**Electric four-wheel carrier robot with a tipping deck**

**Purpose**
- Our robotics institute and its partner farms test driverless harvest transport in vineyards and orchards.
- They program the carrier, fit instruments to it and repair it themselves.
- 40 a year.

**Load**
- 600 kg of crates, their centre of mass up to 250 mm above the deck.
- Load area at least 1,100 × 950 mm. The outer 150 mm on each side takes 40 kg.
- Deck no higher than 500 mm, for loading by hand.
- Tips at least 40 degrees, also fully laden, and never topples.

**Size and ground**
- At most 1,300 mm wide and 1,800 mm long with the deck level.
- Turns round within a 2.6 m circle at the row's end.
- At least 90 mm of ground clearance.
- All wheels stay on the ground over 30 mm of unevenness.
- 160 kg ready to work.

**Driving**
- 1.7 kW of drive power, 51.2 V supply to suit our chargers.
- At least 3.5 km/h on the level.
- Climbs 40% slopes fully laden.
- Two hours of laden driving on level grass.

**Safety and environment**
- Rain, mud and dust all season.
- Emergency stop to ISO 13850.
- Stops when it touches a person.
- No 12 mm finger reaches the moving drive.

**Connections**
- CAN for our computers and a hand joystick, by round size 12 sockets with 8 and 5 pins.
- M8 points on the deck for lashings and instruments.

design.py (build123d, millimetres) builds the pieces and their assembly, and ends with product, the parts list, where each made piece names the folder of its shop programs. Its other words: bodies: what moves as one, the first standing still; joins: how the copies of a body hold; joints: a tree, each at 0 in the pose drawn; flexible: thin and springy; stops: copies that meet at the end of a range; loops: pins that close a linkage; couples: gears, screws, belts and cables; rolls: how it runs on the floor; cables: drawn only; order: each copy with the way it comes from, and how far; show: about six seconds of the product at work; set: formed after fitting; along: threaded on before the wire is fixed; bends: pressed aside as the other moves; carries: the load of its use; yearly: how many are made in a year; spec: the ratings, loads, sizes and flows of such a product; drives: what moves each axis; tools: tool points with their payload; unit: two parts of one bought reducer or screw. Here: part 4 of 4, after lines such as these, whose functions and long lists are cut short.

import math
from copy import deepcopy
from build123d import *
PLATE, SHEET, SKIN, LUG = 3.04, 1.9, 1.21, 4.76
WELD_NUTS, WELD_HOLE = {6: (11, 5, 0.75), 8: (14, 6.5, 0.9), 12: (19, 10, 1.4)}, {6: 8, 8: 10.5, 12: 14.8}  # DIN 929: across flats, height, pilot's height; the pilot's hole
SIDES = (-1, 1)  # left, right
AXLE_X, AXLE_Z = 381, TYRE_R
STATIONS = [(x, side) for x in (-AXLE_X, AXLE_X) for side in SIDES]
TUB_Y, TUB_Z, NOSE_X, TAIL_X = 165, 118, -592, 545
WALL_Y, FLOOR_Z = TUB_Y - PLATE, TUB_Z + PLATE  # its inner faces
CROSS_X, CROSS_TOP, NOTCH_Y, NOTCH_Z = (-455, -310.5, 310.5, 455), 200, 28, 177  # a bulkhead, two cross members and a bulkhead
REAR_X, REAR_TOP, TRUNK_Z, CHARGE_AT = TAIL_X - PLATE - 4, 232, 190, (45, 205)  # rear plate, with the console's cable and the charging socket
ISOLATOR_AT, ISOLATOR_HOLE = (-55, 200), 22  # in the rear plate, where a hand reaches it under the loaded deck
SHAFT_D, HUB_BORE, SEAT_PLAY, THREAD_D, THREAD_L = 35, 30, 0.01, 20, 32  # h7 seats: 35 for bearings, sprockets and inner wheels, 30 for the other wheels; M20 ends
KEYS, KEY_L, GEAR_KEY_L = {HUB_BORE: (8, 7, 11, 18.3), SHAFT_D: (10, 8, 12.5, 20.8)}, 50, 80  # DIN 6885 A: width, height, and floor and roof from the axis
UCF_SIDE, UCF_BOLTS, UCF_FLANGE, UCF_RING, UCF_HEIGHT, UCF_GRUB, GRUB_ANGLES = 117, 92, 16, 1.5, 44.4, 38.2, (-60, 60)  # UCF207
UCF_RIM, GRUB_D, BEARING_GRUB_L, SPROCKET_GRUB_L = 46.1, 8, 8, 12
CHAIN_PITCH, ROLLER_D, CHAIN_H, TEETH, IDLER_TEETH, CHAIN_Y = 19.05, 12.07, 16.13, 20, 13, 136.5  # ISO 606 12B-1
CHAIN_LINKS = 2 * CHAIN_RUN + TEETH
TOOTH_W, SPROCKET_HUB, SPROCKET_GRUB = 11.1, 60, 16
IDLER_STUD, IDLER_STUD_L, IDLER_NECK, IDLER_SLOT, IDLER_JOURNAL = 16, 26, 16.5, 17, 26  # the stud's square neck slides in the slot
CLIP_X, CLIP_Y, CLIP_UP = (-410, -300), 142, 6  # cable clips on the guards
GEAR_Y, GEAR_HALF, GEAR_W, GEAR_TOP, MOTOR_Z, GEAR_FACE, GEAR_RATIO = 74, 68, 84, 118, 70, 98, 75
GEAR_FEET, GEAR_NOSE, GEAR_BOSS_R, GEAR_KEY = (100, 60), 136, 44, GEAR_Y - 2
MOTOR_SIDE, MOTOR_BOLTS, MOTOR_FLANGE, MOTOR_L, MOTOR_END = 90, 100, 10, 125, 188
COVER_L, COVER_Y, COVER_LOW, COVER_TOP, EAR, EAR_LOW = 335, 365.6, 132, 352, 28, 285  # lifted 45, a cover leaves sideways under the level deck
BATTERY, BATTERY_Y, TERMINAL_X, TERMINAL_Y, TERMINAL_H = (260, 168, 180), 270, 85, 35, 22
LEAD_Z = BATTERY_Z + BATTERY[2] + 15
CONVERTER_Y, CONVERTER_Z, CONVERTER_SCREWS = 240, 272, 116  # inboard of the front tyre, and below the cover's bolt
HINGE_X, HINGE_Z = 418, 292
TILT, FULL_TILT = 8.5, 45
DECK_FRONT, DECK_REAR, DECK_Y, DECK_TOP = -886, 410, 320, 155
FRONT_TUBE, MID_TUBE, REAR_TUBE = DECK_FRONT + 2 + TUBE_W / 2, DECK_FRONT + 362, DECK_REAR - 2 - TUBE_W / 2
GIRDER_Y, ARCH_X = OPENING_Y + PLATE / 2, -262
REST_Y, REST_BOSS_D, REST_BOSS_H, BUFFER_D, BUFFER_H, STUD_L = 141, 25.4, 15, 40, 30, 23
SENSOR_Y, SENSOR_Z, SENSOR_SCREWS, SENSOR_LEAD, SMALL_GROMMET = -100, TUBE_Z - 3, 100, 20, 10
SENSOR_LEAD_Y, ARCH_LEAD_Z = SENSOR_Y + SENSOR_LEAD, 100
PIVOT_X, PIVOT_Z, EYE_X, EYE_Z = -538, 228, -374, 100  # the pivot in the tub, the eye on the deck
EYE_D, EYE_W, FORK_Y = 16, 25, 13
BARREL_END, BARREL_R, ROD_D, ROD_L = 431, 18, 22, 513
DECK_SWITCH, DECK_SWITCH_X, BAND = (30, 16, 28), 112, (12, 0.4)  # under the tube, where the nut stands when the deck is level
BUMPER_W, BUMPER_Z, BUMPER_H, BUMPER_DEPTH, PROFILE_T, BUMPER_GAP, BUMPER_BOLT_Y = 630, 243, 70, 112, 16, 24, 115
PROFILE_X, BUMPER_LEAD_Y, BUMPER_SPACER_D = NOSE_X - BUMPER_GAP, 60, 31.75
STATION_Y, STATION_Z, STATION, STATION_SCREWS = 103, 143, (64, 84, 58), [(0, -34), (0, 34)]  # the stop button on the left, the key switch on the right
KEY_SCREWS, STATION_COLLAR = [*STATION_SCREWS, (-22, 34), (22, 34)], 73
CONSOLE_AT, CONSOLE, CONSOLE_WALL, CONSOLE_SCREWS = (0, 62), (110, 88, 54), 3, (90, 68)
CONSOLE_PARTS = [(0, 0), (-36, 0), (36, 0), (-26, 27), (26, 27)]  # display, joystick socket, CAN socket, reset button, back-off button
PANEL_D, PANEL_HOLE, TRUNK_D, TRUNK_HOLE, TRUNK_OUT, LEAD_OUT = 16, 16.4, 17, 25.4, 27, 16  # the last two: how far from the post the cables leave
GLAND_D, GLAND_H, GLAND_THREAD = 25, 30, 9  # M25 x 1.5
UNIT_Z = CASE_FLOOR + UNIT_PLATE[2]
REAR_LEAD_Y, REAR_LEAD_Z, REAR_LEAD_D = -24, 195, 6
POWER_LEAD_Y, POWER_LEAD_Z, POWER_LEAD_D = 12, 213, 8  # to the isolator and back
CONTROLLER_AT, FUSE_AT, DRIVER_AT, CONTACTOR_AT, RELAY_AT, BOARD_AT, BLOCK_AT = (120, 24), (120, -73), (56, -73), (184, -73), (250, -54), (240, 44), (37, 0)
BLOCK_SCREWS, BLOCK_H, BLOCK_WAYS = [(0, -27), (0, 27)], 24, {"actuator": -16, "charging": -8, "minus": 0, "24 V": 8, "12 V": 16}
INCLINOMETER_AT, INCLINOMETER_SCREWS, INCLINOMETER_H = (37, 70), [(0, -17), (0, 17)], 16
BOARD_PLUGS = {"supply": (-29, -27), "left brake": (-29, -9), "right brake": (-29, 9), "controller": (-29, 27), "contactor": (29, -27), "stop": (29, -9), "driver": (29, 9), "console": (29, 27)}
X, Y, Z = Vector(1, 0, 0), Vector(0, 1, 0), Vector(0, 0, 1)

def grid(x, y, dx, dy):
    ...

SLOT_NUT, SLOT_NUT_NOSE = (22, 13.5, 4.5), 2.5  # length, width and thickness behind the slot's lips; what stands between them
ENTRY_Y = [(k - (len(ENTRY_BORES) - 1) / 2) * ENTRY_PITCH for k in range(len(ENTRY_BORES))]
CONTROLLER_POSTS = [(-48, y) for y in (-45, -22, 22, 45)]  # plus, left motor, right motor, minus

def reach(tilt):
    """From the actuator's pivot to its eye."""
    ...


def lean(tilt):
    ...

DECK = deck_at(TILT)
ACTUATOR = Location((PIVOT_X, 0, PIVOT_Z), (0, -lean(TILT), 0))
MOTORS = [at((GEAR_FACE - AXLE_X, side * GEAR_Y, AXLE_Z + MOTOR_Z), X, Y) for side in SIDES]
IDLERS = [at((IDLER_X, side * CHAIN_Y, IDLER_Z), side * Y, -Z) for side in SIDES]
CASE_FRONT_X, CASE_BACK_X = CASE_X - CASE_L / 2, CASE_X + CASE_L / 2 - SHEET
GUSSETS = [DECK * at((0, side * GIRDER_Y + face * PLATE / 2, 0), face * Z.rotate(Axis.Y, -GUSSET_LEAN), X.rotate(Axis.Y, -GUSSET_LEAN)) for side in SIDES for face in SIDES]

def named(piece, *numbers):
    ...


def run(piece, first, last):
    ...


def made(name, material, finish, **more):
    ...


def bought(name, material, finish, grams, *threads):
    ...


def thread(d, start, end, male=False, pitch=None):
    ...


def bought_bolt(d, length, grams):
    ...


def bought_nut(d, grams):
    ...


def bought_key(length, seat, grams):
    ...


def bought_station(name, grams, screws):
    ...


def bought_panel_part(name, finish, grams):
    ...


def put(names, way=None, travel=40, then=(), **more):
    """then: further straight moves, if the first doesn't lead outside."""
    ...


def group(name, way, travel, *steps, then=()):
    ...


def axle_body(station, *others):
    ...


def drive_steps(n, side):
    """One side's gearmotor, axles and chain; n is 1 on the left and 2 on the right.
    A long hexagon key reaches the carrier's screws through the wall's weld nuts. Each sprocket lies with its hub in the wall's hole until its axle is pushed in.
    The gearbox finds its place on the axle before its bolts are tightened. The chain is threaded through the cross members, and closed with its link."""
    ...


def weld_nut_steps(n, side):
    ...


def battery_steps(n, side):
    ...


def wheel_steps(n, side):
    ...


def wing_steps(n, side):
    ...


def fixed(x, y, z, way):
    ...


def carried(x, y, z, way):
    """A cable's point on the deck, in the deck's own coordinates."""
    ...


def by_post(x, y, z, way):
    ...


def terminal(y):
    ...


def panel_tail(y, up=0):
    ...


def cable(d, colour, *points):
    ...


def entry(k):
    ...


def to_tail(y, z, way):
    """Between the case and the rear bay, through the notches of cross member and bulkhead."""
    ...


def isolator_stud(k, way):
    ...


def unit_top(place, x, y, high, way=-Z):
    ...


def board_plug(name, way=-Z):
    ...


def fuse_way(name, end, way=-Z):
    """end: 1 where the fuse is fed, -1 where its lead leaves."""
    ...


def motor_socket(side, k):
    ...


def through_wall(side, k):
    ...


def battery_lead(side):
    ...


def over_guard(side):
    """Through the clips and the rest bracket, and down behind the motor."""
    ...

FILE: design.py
def converter_lead(side):
    return [fixed(-COVER_L / 2 - 16, side * (CONVERTER_Y - 30), CONVERTER_Z + 14, -X), *through_wall(side, 2), fixed(-180, side * 133, 302, X), fixed(-140, side * 133, 304, X), fixed(-85, side * 133, 304, X), fixed(-45, side * 106, 294, (1, -side * 0.8, -0.5))]


UP, AFT, LIFT = Z.rotate(Axis.Y, TILT), X.rotate(Axis.Y, TILT), 260 * Z
STEEL, PLATE_STEEL, ALUMINIUM, BLACK, ZINC = "mild steel S235", "structural steel S355", "aluminium 5052-H32", "#17181b paint", "zinc steel"
DECK_ZINC, WING_GREEN, POST_GREEN = "#a9bcbc zinc steel", "#86a79b paint", "#6a8a82 paint"
WHEEL, INNER_WHEEL = (f"wheel 16 x 6.50-8 with chevron tyre, steel rim and keyed hub, bore {bore}, 350 kg" for bore in (HUB_BORE, SHAFT_D))
UCF = "UCF207 four-bolt flange ball bearing, bore 35, 15.3 kN static, sealed, locked by two grub screws, with two dowel holes"
IDLER = "idler sprocket 12B-1, 13 teeth, on a sealed ball bearing and a square-necked M16 stud"
GEARBOX = "three-stage hypoid gearbox 75:1, offset 70, 90% efficient, hollow shaft 35, 600 N m peak, with lip seals"
MOTOR = "brushless motor 48 V 850 W at 3200 rpm, 4000 rpm top, 2.54 N m, 8.5 N m peak, with encoder and 24 V 5 N m spring brake with hand release"
TIPPER = "electric linear actuator 48 V, 11000 N, 7 mm/s, stroke 265, self-locking, with position feedback, end switches, hand drive and a magnet on its nut"
CHAIN = f"roller chain 12B-1, simplex, {CHAIN_LINKS - 1} pitches and a connecting link with spring clip"
BUMPER = "foam safety bumper 630 x 112 x 70 with two-channel normally closed switching strip"
STOP_STATION = "emergency stop station 64 x 84, 40 mm head, 2 NC, with cable gland"
CHARGER_SOCKET = "keyed round charging socket 60 V 16 A, two touch-proof sleeves and a pilot, with sealing cap"
WHEEL_JOINTS = ["front left wheel", "front right wheel", "rear left wheel", "rear right wheel"]
WHEEL_SPEED = 4000 / GEAR_RATIO * 6  # degrees a second: 4.1 km/h
GEAR_EFFICIENCY = 0.9
STROKE = [reach(tilt).length - reach(TILT).length for tilt in (0, FULL_TILT)]
CROSS_PLATES = ["Front bulkhead-1", "Cross member-1", "Cross member-2", "Rear bulkhead-1", "Rear plate-1"]
TORSION_PLATES = ["Front torsion plate-1", "Rear torsion plate-1"]
CASE_ENDS = ["Case front-1", "Case back-1"]
GUARDS, CHAIN_COVERS, TAIL_GUARDS = ([f"{hand} {piece}-1" for hand in ("Left", "Right")] for piece in ("chain guard", "chain cover", "tail guard"))

product = {
    "name": "Four-wheel carrier with tipping deck",
    "yearly": 40,
    "pieces": {
        **{k: v for name in ("Tub", "Nose plate", "Skid plate", "Rear plate", "Front bulkhead", "Cross member", "Rear bulkhead", "Bearing carrier", "Guard foot", "Idler track", "Towing lug", "Pivot lug",
                              "Front torsion plate", "Rear torsion plate") for k, v in made(name, PLATE_STEEL, BLACK).items()},
        **made("Corner post", STEEL, BLACK), **made("Rest bracket", STEEL, BLACK),
        **{k: v for name in ("Deck plate", "Deck girder", "Hinge gusset", "Deck arch", "Rod lug", "Post pad", "Socket sill") for k, v in made(name, PLATE_STEEL, DECK_ZINC).items()},
        **{k: v for name in ("Front socket tube", "Middle socket tube", "Rear socket tube", "Hinge boss", "Rest boss") for k, v in made(name, STEEL, DECK_ZINC).items()},
        **made("Front axle", "alloy steel 42CrMo4", ZINC), **made("Rear axle", "alloy steel 42CrMo4", ZINC),
        **made("Wheel sleeve", STEEL, BLACK), **made("Dual spacer", STEEL, BLACK), **made("Chain slide", "acetal (POM)", "black plastic"),
        **{k: v for name in ("Left chain guard", "Right chain guard", "Left chain cover", "Right chain cover", "Left tail guard", "Right tail guard", "Idler cover", "Axle cover", "Axle end cover") for k, v in made(name, ALUMINIUM, BLACK).items()},
        **made("Battery tray", PLATE_STEEL, ZINC), **made("Tray cheek", PLATE_STEEL, ZINC), **made("Drain grid", PLATE_STEEL, ZINC), **made("Battery cover", ALUMINIUM, "#2a2c30 paint"), **made("Battery strap", STEEL, ZINC), **made("Battery pad", "foam", "black rubber"),
        **made("Hinge pin", "steel C45", "chrome"), **made("Actuator pin", "alloy steel 42CrMo4", "chrome"), **made("Keeper plate", STEEL, ZINC),
        **made("Left wing", ALUMINIUM, WING_GREEN), **made("Right wing", ALUMINIUM, WING_GREEN), **made("Wing arm", "aluminium 6061-T6", "aluminium"), **made("Wing edge", "aluminium 6063-T6", "aluminium"),
        **made("Bumper profile", "aluminium 6063-T6", "aluminium"), **made("Bumper spacer", "aluminium 6061-T6", "aluminium"),
        **made("Control post", ALUMINIUM, POST_GREEN), **made("Console", "PA12", "grey plastic"), **made("Console gasket", "foam", "black rubber"),
        **{k: v for name in ("Electronics case", "Case front", "Case back", "Case flange") for k, v in made(name, ALUMINIUM, "aluminium").items()},
        **made("Unit plate", "aluminium 6061-T6", "aluminium"), **made("Case lid", ALUMINIUM, BLACK), **made("Case gasket", "foam", "black rubber"), **made("Interface board", "FR4", "green plastic"),

        "Tyre": bought(WHEEL, "rubber", "#2b2b2e rubber", 3000), "Rim": bought(WHEEL, "steel", BLACK, 1700),
        "Inner tyre": bought(INNER_WHEEL, "rubber", "#2b2b2e rubber", 3000), "Inner rim": bought(INNER_WHEEL, "steel", BLACK, 1720),
        "Bearing housing": bought(UCF, "cast iron", BLACK, 1220),
        "Bearing ring": bought(UCF, "bearing steel 100Cr6", "bright steel", 210, *(thread(GRUB_D, *(Vector(-d / 2, 0, UCF_GRUB).rotate(Axis.Z, angle) for d in (UCF_RIM, SHAFT_D))) for angle in GRUB_ANGLES)),
        "Spring pin": bought("slotted spring pin ISO 8752 6 x 20, heavy duty, 26.04 kN", "spring steel", "oiled spring steel", 2.6),
        "Sprocket": bought("sprocket 12B-1, 20 hardened teeth, on a weld-on hub 60 x 43.5, bore 35, keyway 10", "steel C45", "steel", 1380, thread(GRUB_D, (-SPROCKET_HUB / 2, 0, SPROCKET_GRUB), (-SHAFT_D / 2, 0, SPROCKET_GRUB))),
        "Chain": bought(CHAIN, "steel", "grey steel", 2178), "Connecting link": bought(CHAIN, "steel", "blackened steel", 12),
        "Idler": bought(IDLER, "steel C45", "steel", 380), "Idler stud": bought(IDLER, "steel", ZINC, 210, thread(IDLER_STUD, (0, 0, TUB_Y + PLATE - 1 - CHAIN_Y), (0, 0, WALL_Y + IDLER_STUD_L - CHAIN_Y), True)),
        "Sprocket key": bought_key(KEY_L, SHAFT_D, 30), "Inner hub key": bought_key(KEY_L, SHAFT_D, 30), "Hub key": bought_key(KEY_L, HUB_BORE, 21), "Gearbox key": bought_key(GEAR_KEY_L, SHAFT_D, 49),
        "Axle circlip": bought("shaft circlip DIN 471 35 x 1.5, groove 33 x 1.6", "spring steel", "blackened steel", 4) | {"flexible": True},
        "Axle shim": bought("stack of shim rings 35 x 45 to DIN 988, picked to leave 0.2 to 0.5 of end play", "spring steel", "steel", 15),
        "Hinge shim": bought("stack of shim rings 20 x 28 to DIN 988, picked to leave 0.2 to 0.5 of end play", "spring steel", "steel", 7),
        "Gearbox case": bought(GEARBOX, "aluminium A380", "#a9bcbc paint", 2900, *(thread(8, (x, y, FLOOR_Z - AXLE_Z), (x, y, FLOOR_Z - AXLE_Z + 16)) for x, y in grid(0, 0, *GEAR_FEET)),
                               *(thread(6, (GEAR_FACE, y, z), (GEAR_FACE - 12, y, z)) for y, z in grid(0, MOTOR_Z, MOTOR_BOLTS / math.sqrt(2), MOTOR_BOLTS / math.sqrt(2)))),
        "Gearbox wheel": bought(GEARBOX, "hardened steel", "bright steel", 2700), "Gearbox pinion": bought(GEARBOX, "hardened steel", "bright steel", 1080), "Gearbox bearing": bought(GEARBOX, "bearing steel 100Cr6", "bright steel", 260),
        "Motor housing": bought(MOTOR, "aluminium", BLACK, 650), "Motor stator": bought(MOTOR, "electrical steel, copper", "copper", 1200), "Motor rotor": bought(MOTOR, "steel, magnets", "bright steel", 950),
        "Motor brake": bought(MOTOR, "steel, copper", ZINC, 650), "Motor encoder": bought(MOTOR, "plastic", "green plastic", 30), "Motor cap": bought(MOTOR, "aluminium", BLACK, 180),
        "Actuator body": bought(TIPPER, "aluminium, steel", "aluminium", 2700), "Actuator motor": bought(TIPPER, "steel, copper", BLACK, 1000),
        "Actuator breather": bought(TIPPER, "brass", "brass", 12), "Actuator rod": bought(TIPPER, "nitrided steel", "blackened steel", 1150), "Deck switch": bought("two-channel magnetic safety switch, with a saddle for a 36 mm tube", "plastic, contacts", "black plastic", 20),
        "Switch band": {**bought("stainless steel band tie 12 x 0.4", "stainless steel", "steel", 6), "flexible": True},
        "Load pin": bought("load measuring pin 16 mm, 15 kN push and pull, with 12 V amplifier and locking peg", "stainless steel 17-4PH", "bright steel", 160),
        "Battery": bought("LiFePO4 battery 25.6 V 40 Ah in a sealed case, 120 A peak, with protection board and thermistor, for series use", "cells in ABS", "dark grey plastic", 8500),
        **{f"Converter {volts} V": bought(f"sealed DC converter 48 V to {volts} V 5 A, short-circuit proof, with plug-in lead", "aluminium", "aluminium", 150) for volts in (24, 12)},
        "Motor controller": bought("two-channel brushless motor controller 60 V, 2 x 75 A, with battery current limit, safe torque off, encoder and analogue inputs, CAN, RS232 and USB", "aluminium, electronics", "aluminium", 650),
        "Main fuse": bought("bolt-down fuse 100 A 80 V in its holder", "plastic, copper", "black plastic", 90),
        "Fuse block": bought("block of four blade fuses 80 V, 15 A, 15 A, 5 A and 3 A, with a minus bar", "plastic, copper", "black plastic", 45),
        "Inclinometer": bought("two-axis inclinometer 12 V, 45 degrees each way to 0.2, CAN", "plastic, electronics", "black plastic", 30),
        "Reversing driver": bought("reversing DC motor driver 60 V 15 A", "plastic, electronics", "blue plastic", 80),
        "Contactor": bought("DC contactor 100 A 72 V, coil 24 V, with mirror contact and precharge resistor", "plastic, copper", "black plastic", 200),
        "Safety relay": bought("safety relay 24 V, two two-channel inputs, with monitored reset, hold-to-run override and feedback loop", "plastic, electronics", "yellow plastic", 170),
        "Isolator": bought("sealed battery isolator switch 60 V 150 A", "plastic, copper", "red plastic", 130, thread(ISOLATOR_HOLE, (0, 0, 0), (0, 0, -12), True, 1)),
        "Isolator nut": bought("panel nut M22 x 1", "brass", "nickel", 8, thread(ISOLATOR_HOLE, (0, 0, 0), (0, 0, 4), pitch=1)),
        "Obstacle sensor": bought("time-of-flight obstacle sensor 12 V, CAN", "plastic, electronics", "black plastic", 45),
        "Bumper cushion": bought(BUMPER, "foam", "#3a5a37 rubber", 750), "Bumper strip": bought(BUMPER, "rubber, contacts", "black rubber", 150),
        "Stop box": bought_station(STOP_STATION, 150, STATION_SCREWS), "Stop button": bought(STOP_STATION, "PC", "red plastic", 15),
        "Key station": bought_station("key switch station 64 x 84, 60 V 2 A, with cable gland", 160, KEY_SCREWS), "Push button": bought_panel_part("sealed push button 24 V, 2 NO, M16 x 1 neck", "black plastic", 12),
        "Display": bought_panel_part("round battery and temperature display 12 V, M16 x 1 neck", "black plastic", 35),
        "Joystick socket": bought_panel_part("keyed round socket, size 12, 5 pins", "black plastic", 15), "CAN socket": bought_panel_part("keyed round socket, size 12, 8 pins", "black plastic", 15),
        "Charging socket": bought_panel_part(CHARGER_SOCKET, "black plastic", 20), "Charging cap": bought(CHARGER_SOCKET, "PA66", "black plastic", 3),
        "Panel nut": bought("panel nut M16 x 1", "brass", "nickel", 4, thread(PANEL_D, (0, 0, 0), (0, 0, 4), pitch=1)),
        "Hinge bush": bought("oil-soaked sintered bronze bush, bore 20, outside 24, 20 long, with a 28 x 2 flange", "sintered bronze", "bronze", 21),
        "Lid spacer": bought("aluminium round spacer M4 x 2, plain, outside 8", "aluminium", "aluminium", 0.2),
        "Rest buffer": bought("rubber buffer 40 x 30 on a steel plate with one M8 stud", "rubber", "black rubber", 70, thread(8, (0, 0, 0), (0, 0, -STUD_L), True)),
        "Circlip": bought("shaft circlip DIN 471 16 x 1, groove 15.2 x 1.1", "spring steel", "blackened steel", 1) | {"flexible": True},
        "Shim": bought("shim ring 16 x 22 x 0.5 to DIN 988", "spring steel", "steel", 0.7),
        **{name: bought("blind rivet 4 x 8, dome, aluminium, grip 3 to 5", "aluminium", "aluminium", 0.6) | {"set": True} for name in ("Blind rivet", "Edge rivet")},
        "Cable clip": bought("self-adhesive cable clip 19 x 19, with a tie for cables to 7 mm", "PA66", "black plastic", 1),
        "Entry grommet": bought("rubber cable entry grommet, 13 ways, for a 180 x 18 slot", "rubber", "black rubber", 22),
        "Grommet": bought("rubber grommet 16 x 10, 3 mm panel", "rubber", "black rubber", 1.5), "Console grommet": bought("rubber grommet 16 x 6, 3 mm panel", "rubber", "black rubber", 1.8), "Case grommet": bought("rubber grommet 16 x 6, 2 mm panel", "rubber", "black rubber", 1.4),
        "Power grommet": bought("rubber grommet 16 x 8, 2 mm panel", "rubber", "black rubber", 1.3),
        "Sensor grommet": bought("rubber grommet 10 x 6, 1.5 mm panel", "rubber", "black rubber", 0.6), "Terminal block": bought("lever terminal block, 16 ways, on a self-adhesive carrier", "PA66, copper", "grey plastic", 25),
        "Trunk gland": bought("cable gland M25 x 1.5, cable 9 to 17 mm, nylon, IP68", "PA6", "black plastic", 19, thread(GLAND_D, (0, 0, 0), (0, 0, -GLAND_THREAD), True, 1.5)),
        "Gland nut": bought("locknut M25 x 1.5, nylon", "PA6", "black plastic", 3, thread(GLAND_D, (0, 0, 0), (0, 0, 6), pitch=1.5)), "Case trunk grommet": bought("rubber grommet 25 x 17, 2 mm panel", "rubber", "black rubber", 3),
        "Bearing bolt": bought_bolt(12, 30, 48), "Gearbox bolt": bought_bolt(8, 16, 16), "Box bolt": bought_bolt(8, 12, 14), "Bumper bolt": bought_bolt(8, 35, 23), "Post bolt": bought_bolt(8, 20, 17),
        "Bolt M6": bought_bolt(6, 16, 8), "Case bolt": bought_bolt(6, 12, 7), "Idler nut": bought_nut(IDLER_STUD, 48), "Nut M8": bought_nut(8, 8), "Nut M6": bought_nut(6, 4),
        "Slot nut": bought("T-slot nut M8, for an 8 mm slot, zinc plated", "steel", ZINC, 10, thread(8, (0, 0, SLOT_NUT_NOSE), (0, 0, -SLOT_NUT[2]))),
        "Carrier screw": bought("button head socket screw M12 x 30, class 10.9, zinc flake coated, ISO 7380", "steel, class 10.9", ZINC, 34, thread(12, (0, 0, -3.5), (0, 0, -30), True)),
        **{f"Weld nut M{d}": bought(f"hexagon weld nut M{d}, DIN 929, unplated", "weldable steel C10C", BLACK, grams, thread(d, (0, 0, 0), (0, 0, WELD_NUTS[d][1]))) for d, grams in ((6, 3), (8, 6), (12, 14))},
        "Axle nut": {"bought": "ISO7040 M20"}, "Axle washer": {"bought": "ISO7089 M20"}, "Bearing grub screw": {"bought": "ISO4026 M8x8"}, "Sprocket grub screw": {"bought": "ISO4026 M8x12"},
        "Motor screw": {"bought": "ISO4762 M6x20"}, "Slide screw": {"bought": "TAPPING 4.2x13"}, "Arm bolt": {"bought": "ISO7380 M6x12"}, "Screw M4": {"bought": "ISO7380 M4x10", "finish": ZINC}, "Screw M3": {"bought": "ISO7380 M3x6"},
        "Unit screw": {"bought": "ISO7380 M4x8"}, "Idler cover screw": {"bought": "ISO7380 M4x8", "finish": ZINC}, "Cover screw": {"bought": "ISO7380 M4x8", "finish": ZINC}, "Tapping screw": {"bought": "TAPPING 4.2x13"}, "Console screw": {"bought": "TAPPING 4.2x16"}, "Clinch nut": {"bought": "CLINCH M4"}, "Standoff": {"bought": "STANDOFF M3x16"},
    },
    "bodies": {
        "frame": ["Tub-1"],
        **{WHEEL_JOINTS[n - 1]: axle_body(n, f"Front axle-{n}", f"Wheel sleeve-{n}", f"Gearbox key-{n}", f"Gearbox wheel-{n}") for n in (1, 2)},
        **{WHEEL_JOINTS[n + 1]: axle_body(n + 2, f"Rear axle-{n}", f"Dual spacer-{n}", *(f"Inner {piece}-{n}" for piece in ("tyre", "rim", "hub key")), f"Bearing ring-{n + 4}", *run("Bearing grub screw", 2 * n + 7, 2 * n + 8)) for n in (1, 2)},
        "left rotor": ["Motor rotor-1", "Gearbox pinion-1"],
        "right rotor": ["Motor rotor-2", "Gearbox pinion-2"],
        "left idler": ["Idler-1"],
        "right idler": ["Idler-2"],
        "deck": [*(f"{piece}-1" for piece in ("Deck plate", "Front socket tube", "Middle socket tube", "Rear socket tube", "Deck arch", "Post pad", "Obstacle sensor", "Left wing", "Right wing", "Control post", "Console",
                                              "Display", "Key station", "Joystick socket", "CAN socket", "Stop box", "Stop button")),
                 *(name for piece, count in (("Deck girder", 2), ("Hinge gusset", 4), ("Socket sill", 4), ("Rod lug", 2), ("Hinge boss", 2), ("Hinge bush", 4), ("Rest boss", 2), ("Rest buffer", 2), ("Wing arm", 6), ("Wing edge", 2), ("Blind rivet", 12),
                                             ("Edge rivet", 20), ("Arm bolt", 6), ("Post bolt", 2), ("Push button", 2), ("Panel nut", 5), ("Console screw", 4)) for name in run(piece, 1, count)),
                 *run("Nut M6", 5, 10), *run("Nut M8", 1, 2), *run("Tapping screw", 1, 2), *run("Screw M4", 9, 14), "Actuator pin-1", "Shim-2", "Circlip-2", "Grommet-8", *run("Console grommet", 1, 2), "Console gasket-1", "Sensor grommet-1", "Terminal block-1", "Trunk gland-2", "Gland nut-2"],
        "actuator": ["Actuator body-1", "Actuator motor-1", "Actuator breather-1", "Deck switch-1", "Switch band-1"],
        "rod": ["Actuator rod-1"],
    },
    "joins": [  # MIG welds, unless another kind is named
        *([name, "Tub-1", "weld"] for name in ("Nose plate-1", "Skid plate-1", *CROSS_PLATES, *run("Bearing carrier", 1, 2), *run("Guard foot", 1, 2), *run("Idler track", 1, 2), *run("Rest bracket", 1, 2))),
        *([name, "Nose plate-1", "weld"] for name in ("Skid plate-1", "Towing lug-1", *run("Pivot lug", 1, 2), *run("Corner post", 1, 2))),
        *([name, lug, "weld"] for lug in run("Pivot lug", 1, 2) for name in ("Front bulkhead-1", "Skid plate-1")),
        # The two end boxes are welded all along each seam, and waxed inside through their drains after coating.
        *([TORSION_PLATES[0], name, "weld"] for name in ("Tub-1", "Nose plate-1", "Front bulkhead-1", *run("Pivot lug", 1, 2))),
        *([TORSION_PLATES[1], name, "weld"] for name in ("Tub-1", "Rear bulkhead-1", "Rear plate-1")),
        *(["Tub-1", name, "weld"] for name in (*run("Weld nut M12", 1, 16), *run("Weld nut M8", 1, 14), *run("Weld nut M6", 1, 4))),  # projection welds
        *([f"Weld nut M12-{n}", f"Bearing carrier-{(n - 13) // 4}", "weld"] for n in range(17, 25)),
        *([name, carrier, "weld"] for name in ("Cross member-2", "Rear bulkhead-1") for carrier in run("Bearing carrier", 1, 2)),
        *([name, "Deck plate-1", "weld"] for name in ("Front socket tube-1", "Middle socket tube-1", "Rear socket tube-1", "Deck arch-1", *run("Deck girder", 1, 2), *run("Rod lug", 1, 2))),
        *([name, girder, "weld"] for girder in run("Deck girder", 1, 2) for name in ("Front socket tube-1", "Middle socket tube-1", "Rear socket tube-1", "Deck arch-1")),
        *([name, lug, "weld"] for lug in run("Rod lug", 1, 2) for name in ("Middle socket tube-1", "Deck arch-1")),
        *([f"Hinge boss-{n}", f"Deck girder-{n}", "weld"] for n in (1, 2)),
        *([f"Hinge gusset-{n}", f"{piece}-{(n + 1) // 2}", "weld"] for n in range(1, 5) for piece in ("Deck girder", "Hinge boss")),
        *([name, "Middle socket tube-1", "weld"] for name in run("Rest boss", 1, 2)), ["Post pad-1", "Rear socket tube-1", "weld"],
        *([name, tube, "weld"] for tube, first in (("Front socket tube-1", 1), ("Rear socket tube-1", 3)) for name in run("Socket sill", first, first + 1)),
        *([f"Tray cheek-{n}", f"Battery tray-{(n + 1) // 2}", "weld"] for n in range(1, 5)),  # from outside, along floor, rail and ear
        *([f"Hinge bush-{n}", f"Hinge boss-{(n + 1) // 2}", "press"] for n in range(1, 5)),

        *([f"Spring pin-{n}", f"Bearing housing-{(n + 1) // 2}", "press"] for n in range(1, 13)),
        ["Case flange-1", "Electronics case-1", "weld"], *([end, name, "weld"] for end in CASE_ENDS for name in ("Electronics case-1", "Case flange-1")),  # TIG, tight all along each seam
        *([name, f"Battery cover-{n}", "press"] for n in (1, 2) for name in run("Clinch nut", 2 * n + 11, 2 * n + 12)),
        *([name, "Case flange-1", "press"] for name in run("Clinch nut", 1, 8)), *([name, "Unit plate-1", "press"] for name in run("Standoff", 1, 4)),
        *([name, guard, "press"] for n, guard in enumerate(GUARDS, 1) for name in run("Clinch nut", 2 * n + 7, 2 * n + 8)),
        *([name, guard, "press"] for n, guard in enumerate(TAIL_GUARDS, 1) for name in run("Clinch nut", 2 * n + 15, 2 * n + 16)),
        *([name, f"Axle cover-{n}", "press"] for n in (1, 2) for name in run("Clinch nut", 2 * n + 19, 2 * n + 20)),
        *([name, guard, "glue"] for n, guard in enumerate(GUARDS, 1) for name in run("Cable clip", 2 * n - 1, 2 * n)),
        *(["Switch band-1", name, "tie"] for name in ("Actuator body-1", "Deck switch-1")),
        ["Terminal block-1", "Console-1", "glue"], ["Bumper cushion-1", "Bumper profile-1", "glue"], *([f"Battery pad-{n}", f"Battery tray-{n}", "glue"] for n in (1, 2)),
    ],
    "joints": [
        *({"name": name, "type": "hinge", "on": "frame", "moves": name, "at": [x, side * (TUB_Y + 18), AXLE_Z], "axis": [0, -1, 0]} for name, (x, side) in zip(WHEEL_JOINTS, STATIONS)),
        *({"name": name, "type": "hinge", "on": "frame", "moves": name, "at": list(motor.position), "axis": [1, 0, 0]} for name, motor in zip(("left rotor", "right rotor"), MOTORS)),
        *({"name": name, "type": "hinge", "on": "frame", "moves": name, "at": list(idler.position), "axis": [0, -1, 0]} for name, idler in zip(("left idler", "right idler"), IDLERS)),
        {"name": "tip", "type": "hinge", "on": "frame", "moves": "deck", "at": [HINGE_X, 0, HINGE_Z], "axis": [0, 1, 0], "range": [-TILT, FULL_TILT - TILT]},
        {"name": "actuator pivot", "type": "hinge", "on": "frame", "moves": "actuator", "at": [PIVOT_X, 0, PIVOT_Z], "axis": [0, -1, 0], "range": [lean(0) - lean(TILT), lean(FULL_TILT) - lean(TILT)]},
        {"name": "stroke", "type": "slide", "on": "actuator", "moves": "rod", "at": list((ACTUATOR * Pos(BARREL_END, 0, 0)).position), "axis": list(reach(TILT).normalized()), "range": STROKE},
    ],
    "loops": [{"between": ["rod", "deck"], "at": list((DECK * Pos(EYE_X, 0, EYE_Z)).position), "axis": [0, 1, 0]}],
    "stops": [{"joint": "tip", "at": -TILT, "between": ["Rest buffer-1", "Rest bracket-1"]}],  # the controller stops it there and at full tip, by the actuator's position
    "bends": [[f"Rest buffer-{n}", f"Rest bracket-{n}"] for n in (1, 2)],
    "couples": [
        *({"follows": rotor, "drive": WHEEL_JOINTS[n - 1], "ratio": GEAR_RATIO, "between": [f"Gearbox pinion-{n}", f"Gearbox wheel-{n}"], "unit": True} for n, rotor in ((1, "left rotor"), (2, "right rotor"))),
        *({"follows": WHEEL_JOINTS[n + 1], "drive": WHEEL_JOINTS[n - 1], "between": [f"Sprocket-{n + 2}", f"Sprocket-{n}"], "belt": f"Chain-{n}"} for n in (1, 2)),
        *({"follows": idler, "drive": WHEEL_JOINTS[n - 1], "between": [f"Idler-{n}", f"Sprocket-{n}"], "belt": f"Chain-{n}", "crossed": True} for n, idler in ((1, "left idler"), (2, "right idler"))),
    ],
    "drives": [
        *({"joint": WHEEL_JOINTS[n - 1], "by": [f"Motor stator-{n}", f"Motor rotor-{n}"], "rated": round(2.54 * GEAR_RATIO * GEAR_EFFICIENCY), "peak": round(8.5 * GEAR_RATIO * GEAR_EFFICIENCY), "speed": WHEEL_SPEED, "brake": True} for n in (1, 2)),
        {"joint": "stroke", "by": ["Actuator body-1", "Actuator rod-1"], "rated": 11000, "peak": 11000, "speed": 7, "brake": True},
    ],
    "rolls": {"along": [-1, 0, 0], "wheels": [[name, f"Tyre-{n + 1}", *([f"Inner tyre-{n - 1}"] if n > 1 else [])] for n, name in enumerate(WHEEL_JOINTS)]},
    "tools": [{"on": "Deck plate-1", "at": list((DECK * Pos((DECK_FRONT + DECK_REAR) / 2, 0, DECK_TOP)).position), "payload_kg": 600}],
    "carries": [{"on": ["Deck plate-1"], "newtons": 5890}],  # spread over the deck; the wings lie lower, and take 50 kg of it each at most
    # 51 V: two batteries in series, 120 A peak; 16 mm2 leads through the 100 A fuse, the isolator in the rear plate and the contactor to the motor controller and the reversing driver.
    # The controller draws 100 A at most: the motors' peak current flows only at the low voltage of a turn or a start. Each thin branch has its own fuse in the block, and returns by the block's minus bar.
    # Charging, 10 A: from the capped socket in the rear plate through a 15 A fuse to the main fuse, ahead of the isolator. The plug's pilot goes to the controller, which won't drive while it is in.
    # Key switch: through the trunk, it enables both converters and the controller; with the key out, nothing draws current.
    # 24 V, 5 A: the left converter, fed behind the isolator through a 5 A fuse; it supplies the interface board, the safety relay, both brakes (0.83 A each) and the contactor's coil (0.3 A).
    # 12 V, 5 A: the right converter, fed behind the isolator through a 3 A fuse; it supplies the obstacle sensor, the inclinometer, the load pin and the console, by the controller's signal plug.
    # Wheel motors (20 A, 65 A peak): one controller channel each, by a three-core 6 mm2 lead. Encoders: the controller's inputs, 5 V. Brakes: the board's two switches, clamped at 22 V to set quickly.
    # Actuator (6 A): the reversing driver, fed behind the contactor through a 15 A fuse, which the board commands. Board: the controller's RS232 port. Sensor, inclinometer and console: its CAN bus.
    # Drive lock: the deck switch's two contacts are closed only within 3 mm (0.7 degrees) of the level deck. They lie in the two torque-enable lines from safety relay to controller, by the actuator's lead.
    # With the deck off its rests the wheels have no torque and their brakes stay set; and the actuator runs only at a standstill, with the brakes set.
    # Tipping limit: load pin and actuator position go to the controller's analogue inputs. From them and the inclinometer it works out the moment about the rear tyres,
    # and stops raising while the front wheels still carry 15% of the weight. It weighs the load by the fall of the rod's push in the first 5 degrees, taking its centre as 100 above the deck, 600 kg at most.
    # 600 kg centred 250 above the deck stop at 21 degrees on the flat (1150 N on the front wheels, 10 degrees of slope in hand), at 12 on a 5 degree rise, and aren't raised from 12 degrees of rise on;
    # centred 100 above it they reach 30, and 150 kg or less reach 45. It doesn't raise on a side slope of over 10 degrees. It stops lowering at level, or at a pull of 2 kN.
    # Slope limit: with the nose uphill the controller stops the robot at 20%, and then lets it only creep back the way it came, at 0.2 m/s. Steeper slopes are driven with the tail uphill.
    # Stop button (through the trunk) and bumper strip: each has two channels and its own input of the safety relay. Either takes away the controller's torque enable and the 24 V of contactor coil and brakes.
    # The relay closes again only by the console's reset button, and only if the contactor's mirror contact has closed.
    # While the back-off button is held, the relay passes over the bumper, never the stop button, and the board lets the wheels only creep backward.
    # The robot drives only with the deck level, so the obstacle sensor looks level too. It slows the robot to 0.4 m/s within 1.5 m of anything; from there the bumper stops it, laden, in 35 mm of the cushion's 60.
    "cables": [
        cable(8, "red", *battery_lead(-1), *entry(1), unit_top(FUSE_AT, -25, 0, 32)),
        cable(8, "black", *battery_lead(1), *entry(11), unit_top(CONTROLLER_AT, *CONTROLLER_POSTS[3], 40)),
        cable(8, "orange", *(fixed(TERMINAL_X, side * (BATTERY_Y - TERMINAL_Y - 11), LEAD_Z, Y) for side in SIDES)),
        cable(POWER_LEAD_D, "red", unit_top(FUSE_AT, 25, 0, 32, Z), fixed(215, -30, 212, (1, 0.4, 0)), *to_tail(-POWER_LEAD_Y, POWER_LEAD_Z, 1), isolator_stud(1, 1)),
        cable(POWER_LEAD_D, "red", isolator_stud(-1, -1), *to_tail(POWER_LEAD_Y, POWER_LEAD_Z, -1), fixed(228, -22, 221, (-0.7, -1, 0)), unit_top(CONTACTOR_AT, 11, 0, 54)),
        cable(8, "red", unit_top(CONTACTOR_AT, -11, 0, 54, Z), fixed(125, -48, 214, (-1, 0.5, 0)), unit_top(CONTROLLER_AT, *CONTROLLER_POSTS[0], 40)),
        *(cable(12, "orange", motor_socket(side, 0), *entry(k), unit_top(CONTROLLER_AT, *CONTROLLER_POSTS[post], 40)) for side, k, post in ((-1, 3, 1), (1, 9, 2))),
        *(cable(5, "black", motor_socket(side, 1), *entry(k), fixed(170, BOARD_AT[1] + BOARD_PLUGS[plug][1], 200, X), board_plug(plug)) for side, k, plug in ((-1, 4, "left brake"), (1, 8, "right brake"))),
        *(cable(5, "grey", motor_socket(side, 2), *entry(k), fixed(130, ENTRY_Y[k], 205, X), unit_top(CONTROLLER_AT, 55, -20 + 8 * side, 36)) for side, k in ((-1, 5), (1, 7))),
        cable(5, "grey", fixed(PIVOT_X, FORK_Y + LUG + 12, PIVOT_Z - 13, -Z), fixed(-515, 36, 196, (1, 0, -0.25)), fixed(CROSS_X[0], 14, NOTCH_Z + 8, (1, -0.4, -0.1)), *(fixed(x, 0, NOTCH_Z + 8, X) for x in (-AXLE_X, CROSS_X[1], -100)),
              *entry(6), fixed(130, 4, 198, X), unit_top(CONTROLLER_AT, 55, 19, 36)),
        cable(3, "grey", entry(2)[1], fixed(120, -34, 204, (1, 0.3, 0)), unit_top(CONTROLLER_AT, 55, -34, 36)),
        cable(6, "black", *converter_lead(-1), *entry(0), fixed(150, -20, 222, (1, 0.6, 0)), board_plug("supply")),
        cable(6, "black", *converter_lead(1), *entry(12), fixed(130, 70, 205, X), unit_top(CONTROLLER_AT, 55, 36, 36)),
        *(cable(4, "red", entry(k)[1], fuse_way(name, -1)) for k, name in ((0, "24 V"), (12, "12 V"))),
        cable(4, "red", unit_top(CONTACTOR_AT, 11, 3, 54, Z), fixed(120, -12, 196, (-1, 0.3, 0)), fuse_way("24 V", 1)),
        cable(3, "red", fuse_way("24 V", 1, Z), fixed(BLOCK_AT[0] + 14, 12, UNIT_Z + BLOCK_H + 14, Y), fuse_way("12 V", 1)),
        cable(5, "black", unit_top(CONTROLLER_AT, CONTROLLER_POSTS[3][0] - 6, CONTROLLER_POSTS[3][1], 40, Z), fixed(54, 32, 188, (-0.3, -1, 0)), fuse_way("minus", 1)),
        cable(7, "black", ["actuator", list((ACTUATOR * Pos(50, -118, 13)).position), [0, 0, 1]], fixed(-460, -138, 302, X), *over_guard(-1), *entry(2), unit_top(DRIVER_AT, 0, 8, 34)),
        cable(5, "black", fixed(PROFILE_X + 6, BUMPER_LEAD_Y, BUMPER_Z, X), fixed(NOSE_X + 8, BUMPER_LEAD_Y, BUMPER_Z, X), fixed(-530, 125, 265, (1, 0.6, 0.5)), fixed(-460, CLIP_Y, 296, X), *over_guard(1), *entry(10),
              fixed(200, -10, 215, (1, -0.3, 0)), unit_top(RELAY_AT, 0, 22, 22.5)),
        cable(TRUNK_D, "black", by_post(TRUNK_OUT, 0, CONSOLE_AT[1] + CONSOLE[1] / 2 - 8, Z), by_post(TRUNK_OUT, 0, 142, Z), by_post(TRUNK_OUT, -85, 212, -Y),
              by_post(42, -166, 120, (0.2, 0, -1)), by_post(42, -166, 0, (-0.1, 0, -1)), by_post(-15, -155, -102, (-1, 0.25, -0.6)),
              fixed(600, 0, TRUNK_Z, -X), fixed(TAIL_X - 20, 0, TRUNK_Z, -X), fixed(CASE_BACK_X - 18, 0, TRUNK_Z, -X)),
        cable(4, "black", fixed(CASE_BACK_X - 18, -3, TRUNK_Z, -X), unit_top(RELAY_AT, -20, 22, 22.5)),
        cable(4, "grey", fixed(CASE_BACK_X - 18, 3, TRUNK_Z, -X), fixed(250, 35, 185, Y), board_plug("console")),
        cable(4, "grey", fixed(CASE_BACK_X - 18, 0, TRUNK_Z + 3, -X), fixed(215, 0, 193, -X), unit_top(CONTROLLER_AT, 55, -20, 36)),
        *(cable(3, "red", fixed(CASE_BACK_X - 18, 4 * side, TRUNK_Z - 4, -X), fixed(150, 45 * side, 190, (-1, 0.3 * side, 0)), [*entry(k)[1][:2], list(-X)]) for side, k in ((-1, 0), (1, 12))),
        *(cable(6, "black", by_post(LEAD_OUT, side * STATION_Y, STATION_Z - STATION[1] / 2 - 10, -Z), by_post(LEAD_OUT, side * (STATION_Y - 29), CONSOLE_AT[1], -side * Y),
                by_post(LEAD_OUT, side * (CONSOLE[0] / 2 - 5), CONSOLE_AT[1], -side * Y), terminal(side * 17)) for side in SIDES),
        *(cable(2, colour, panel_tail(y), terminal(y)) for colour, y in (("red", -4), ("black", 4))),
        *(cable(3, "grey", panel_tail(y), terminal(0.75 * y)) for y, _ in CONSOLE_PARTS[1:3]),
        *(cable(3, "blue", panel_tail(y, up), by_post(14, 0.8 * y, CONSOLE_AT[1], -Z), terminal(0.85 * y)) for y, up in CONSOLE_PARTS[3:]),
        cable(5, "grey", by_post(TRUNK_OUT, 0, CONSOLE_AT[1] + CONSOLE[1] / 2 - 8, -Z), by_post(12, 10, CONSOLE_AT[1] - 5, -Z), terminal(10)),
        cable(REAR_LEAD_D, "black", carried(DECK_FRONT + 12, SENSOR_LEAD_Y, SENSOR_Z, X), carried(FRONT_TUBE + 46, SENSOR_LEAD_Y, SENSOR_Z, X), carried(MID_TUBE, SENSOR_LEAD_Y, 112, X), carried(ARCH_X, SENSOR_LEAD_Y, ARCH_LEAD_Z, X),
              carried(-40, REAR_LEAD_Y / 2, 45, (1, 0, -1)), fixed(345, 0.7 * REAR_LEAD_Y, REAR_LEAD_Z, -X), *to_tail(REAR_LEAD_Y, REAR_LEAD_Z, -1)[1:], unit_top(CONTROLLER_AT, 55, 14, 36)),
        cable(4, "red", unit_top(CONTROLLER_AT, CONTROLLER_POSTS[0][0] - 6, CONTROLLER_POSTS[0][1], 40, Z), fixed(54, -19, 182, -X), fuse_way("actuator", 1)),
        cable(5, "black", fuse_way("actuator", -1, Z), fixed(38, -52, 184, (0.4, -1, 0)), unit_top(DRIVER_AT, 0, -10, 34)),
        cable(REAR_LEAD_D, "black", fixed(REAR_X + PLATE - 24, *CHARGE_AT, -X), *to_tail(-REAR_LEAD_Y, REAR_LEAD_Z, -1), fixed(90, 10, 220, (-1, -0.2, 0)), fuse_way("charging", -1)),
        cable(4, "red", unit_top(FUSE_AT, 25, 3, 32, Z), fixed(95, -35, 194, (-1, 0.6, 0)), fuse_way("charging", 1)),
        cable(4, "blue", board_plug("contactor", Z), fixed(240, -35, 185, (-0.6, -1, 0)), unit_top(CONTACTOR_AT, 4, 14, 42)),
        cable(3, "yellow", unit_top(RELAY_AT, -22, -10, 22.5, Z), fixed(212, -87, 186, -X), unit_top(CONTACTOR_AT, 4, -14, 42)),
        cable(3, "yellow", unit_top(RELAY_AT, -22, 8, 22.5, Z), fixed(150, -40, 200, -X), [*entry(2)[1][:2], list(-X)]),
        cable(3, "yellow", *(["actuator", list((ACTUATOR * Pos(x, 0, -BARREL_R - 5)).position), list(-reach(TILT).normalized())] for x in (DECK_SWITCH_X - DECK_SWITCH[0] / 2, 84))),
        cable(3, "yellow", entry(2)[1], fixed(130, -12, 196, (1, 0.4, 0)), unit_top(CONTROLLER_AT, 55, -6, 36)),
        cable(3, "grey", unit_top(INCLINOMETER_AT, 0, 0, INCLINOMETER_H, Z), fixed(110, 58, 188, X), unit_top(CONTROLLER_AT, 55, 40, 36)),
        cable(3, "grey", to_tail(-REAR_LEAD_Y, REAR_LEAD_Z, -1)[-1], fixed(215, 28, 188, -X), unit_top(CONTROLLER_AT, 55, 30, 36)),
        cable(4, "yellow", board_plug("stop", Z), fixed(272, 0, 170, -Y), unit_top(RELAY_AT, 22, 18, 22.5)),
        cable(4, "grey", board_plug("driver", Z), fixed(170, -35, 200, (-1, -0.5, 0)), unit_top(DRIVER_AT, 0, 0, 34)),
        cable(4, "grey", board_plug("controller", Z), fixed(195, 62, 180, (-1, -0.4, 0)), unit_top(CONTROLLER_AT, 55, 25, 36)),
    ],
    "order": [
        put("Tub-1"), *weld_nut_steps(1, -1), *weld_nut_steps(2, 1), put("Skid plate-1", Z, 250), put("Nose plate-1", -X, 60), put([*CROSS_PLATES, *run("Guard foot", 1, 2)], Z, 250),
        *(step for n, side in enumerate(SIDES, 1) for step in group(f"carrier {n}", Z, 250, put(f"Bearing carrier-{n}"), put(run("Weld nut M12", 4 * n + 13, 4 * n + 16), -side * Y))),
        put("Towing lug-1", -X), put(run("Pivot lug", 1, 2), Z, 230), put(TORSION_PLATES, Z, 230), put(run("Corner post", 1, 2), Z, 230), put(run("Rest bracket", 1, 2), Z, 80),
        put(run("Grommet", 1, 3), -Y, 10), put(run("Grommet", 4, 6), Y, 10), put("Grommet-7", -X, 10), put("Trunk gland-1", X, 15), put("Gland nut-1", -X, 15, [LIFT]),
        put(["Charging socket-1", "Charging cap-1"], X), put("Panel nut-6", -X, 30, [LIFT]), put("Isolator-1", X), put("Isolator nut-1", -X, 34, [LIFT]),
        put(run("Bumper spacer", 1, 2), -X), *group("bumper", -X, 40, put("Bumper profile-1"), put("Slot nut-1", -Y, 220), put("Slot nut-2", Y, 220), put(["Bumper cushion-1", "Bumper strip-1"], -X)), put(run("Bumper bolt", 1, 2), X, 45),
        *(put(f"Chain slide-{n}", -side * Y, 32, [LIFT]) for n, side in enumerate(SIDES, 1)), put(run("Slide screw", 1, 6), -Z, 12),
        *group("case", Z, 250, put("Electronics case-1"), put(CASE_ENDS, Z, 120), *group("flange", Z, 20, put("Case flange-1"), put(run("Clinch nut", 1, 8), -Z, 6)),
               *group("units", Z, 120, put("Unit plate-1"), put(run("Standoff", 1, 4), -Z, 18), put("Interface board-1", Z), put(run("Screw M3", 1, 4), Z, 10),
                      put(["Motor controller-1", "Main fuse-1", "Fuse block-1", "Inclinometer-1", "Reversing driver-1", "Contactor-1", "Safety relay-1"], Z, 60), put(run("Unit screw", 1, 16), Z, 60)),
               put("Entry grommet-1", -X, 10), put([*run("Case grommet", 1, 2), *run("Power grommet", 1, 2), "Case trunk grommet-1"], X, 10)),
        put(run("Case bolt", 1, 4), -Z, 15), put("Case gasket-1", Z, 130), put(run("Lid spacer", 1, 8), Z, 130), put("Case lid-1", Z, 130), put(run("Screw M4", 1, 8), Z, 12),
        *group("actuator", Z, 200, put(["Actuator body-1", "Actuator motor-1", "Actuator breather-1", "Actuator rod-1"]), put("Deck switch-1", -ACTUATOR.z_axis.direction, 30), put("Switch band-1", in_place="tied")),
        put("Load pin-1", Y, 56, [LIFT]), put("Shim-1", -Y, 28, [LIFT]), put("Circlip-1", -Y, 28, [LIFT]),
        *drive_steps(1, -1), *drive_steps(2, 1), put("Drain grid-1", -Z, 20), put(run("Cover screw", 1, 2), -Z, 14), *battery_steps(1, -1), *battery_steps(2, 1),
        *group("deck", UP, 300, put("Deck plate-1"), put(["Front socket tube-1", "Rear socket tube-1"], -UP, 60), put("Middle socket tube-1", -Y, 650),
               put("Deck girder-1", -UP, 60), put("Deck girder-2", -UP, 60), put("Deck arch-1", -UP, 130), put(run("Rod lug", 1, 2), -UP, 90), put("Hinge boss-1", -Y, 60), put("Hinge boss-2", Y, 60), put(run("Rest boss", 1, 2), -UP, 20),
               put(run("Hinge gusset", 1, 4), GUSSETS[0].z_axis.direction, 160), put("Post pad-1", UP, 10), put(run("Socket sill", 1, 4), -UP, 20),
               put(named("Hinge bush", 1, 4), Y, 25), put(named("Hinge bush", 2, 3), -Y, 25), put(run("Rest buffer", 1, 2), -UP, 30), put(["Grommet-8", "Sensor grommet-1"], AFT, 10, [-120 * UP]), put("Obstacle sensor-1", -AFT, 20), put(run("Tapping screw", 1, 2), -AFT, 15)),
        *(put(run("Hinge shim", 2 * n - 1, 2 * n), Z, 90, [side * 420 * Y]) for n, side in enumerate(SIDES, 1)),
        *(step for n, side in enumerate(SIDES, 1) for step in (put(f"Hinge pin-{n}", side * Y, 140), put(f"Keeper plate-{n}", Z, 20), put(run("Bolt M6", 2 * n + 3, 2 * n + 4), side * Y, 18))),
        put("Actuator pin-1", -Y, 45), put("Shim-2", Y, 8), put("Circlip-2", Y, 8),
        *wheel_steps(1, -1), *wheel_steps(2, 1), *wing_steps(1, -1), *wing_steps(2, 1),
        *group("post", UP, 60, put("Control post-1"),
               *group("console", X, 40, put("Console-1"), put("Console grommet-1", -Y, 10), put("Console grommet-2", Y, 10), put("Trunk gland-2", Z, 15), put("Gland nut-2", -Z, 10, [-50 * X]),
                      put(["Display-1", "Joystick socket-1", "CAN socket-1", *run("Push button", 1, 2)], X, 30), put(run("Panel nut", 1, 5), -X, 55), put("Terminal block-1", -X, 55), put("Console gasket-1", -X, 10)),
               put(run("Console screw", 1, 4), -X, 18), put(["Stop box-1", "Stop button-1", "Key station-1"], X), put(run("Screw M4", 9, 14), -X, 12)),
        put(run("Post bolt", 1, 2), UP, 55), put(run("Nut M8", 1, 2), -UP, 45),
    ],
    "show": [{"move": {"stroke": STROKE[0]}, "seconds": 0.5}, {"move": {"roll": 900}, "seconds": 1.4}, {"move": {"stroke": STROKE[1]}, "seconds": 1.5},
             {"move": {"stroke": STROKE[0]}, "seconds": 1.2}, {"move": {"roll": 0}, "seconds": 1.2}, {"move": {"stroke": 0}, "seconds": 0.5}],
    "spec": {"grams": 160000, "size": [None, 1150, None], "volts": 51.2, "watts": 1700},
}
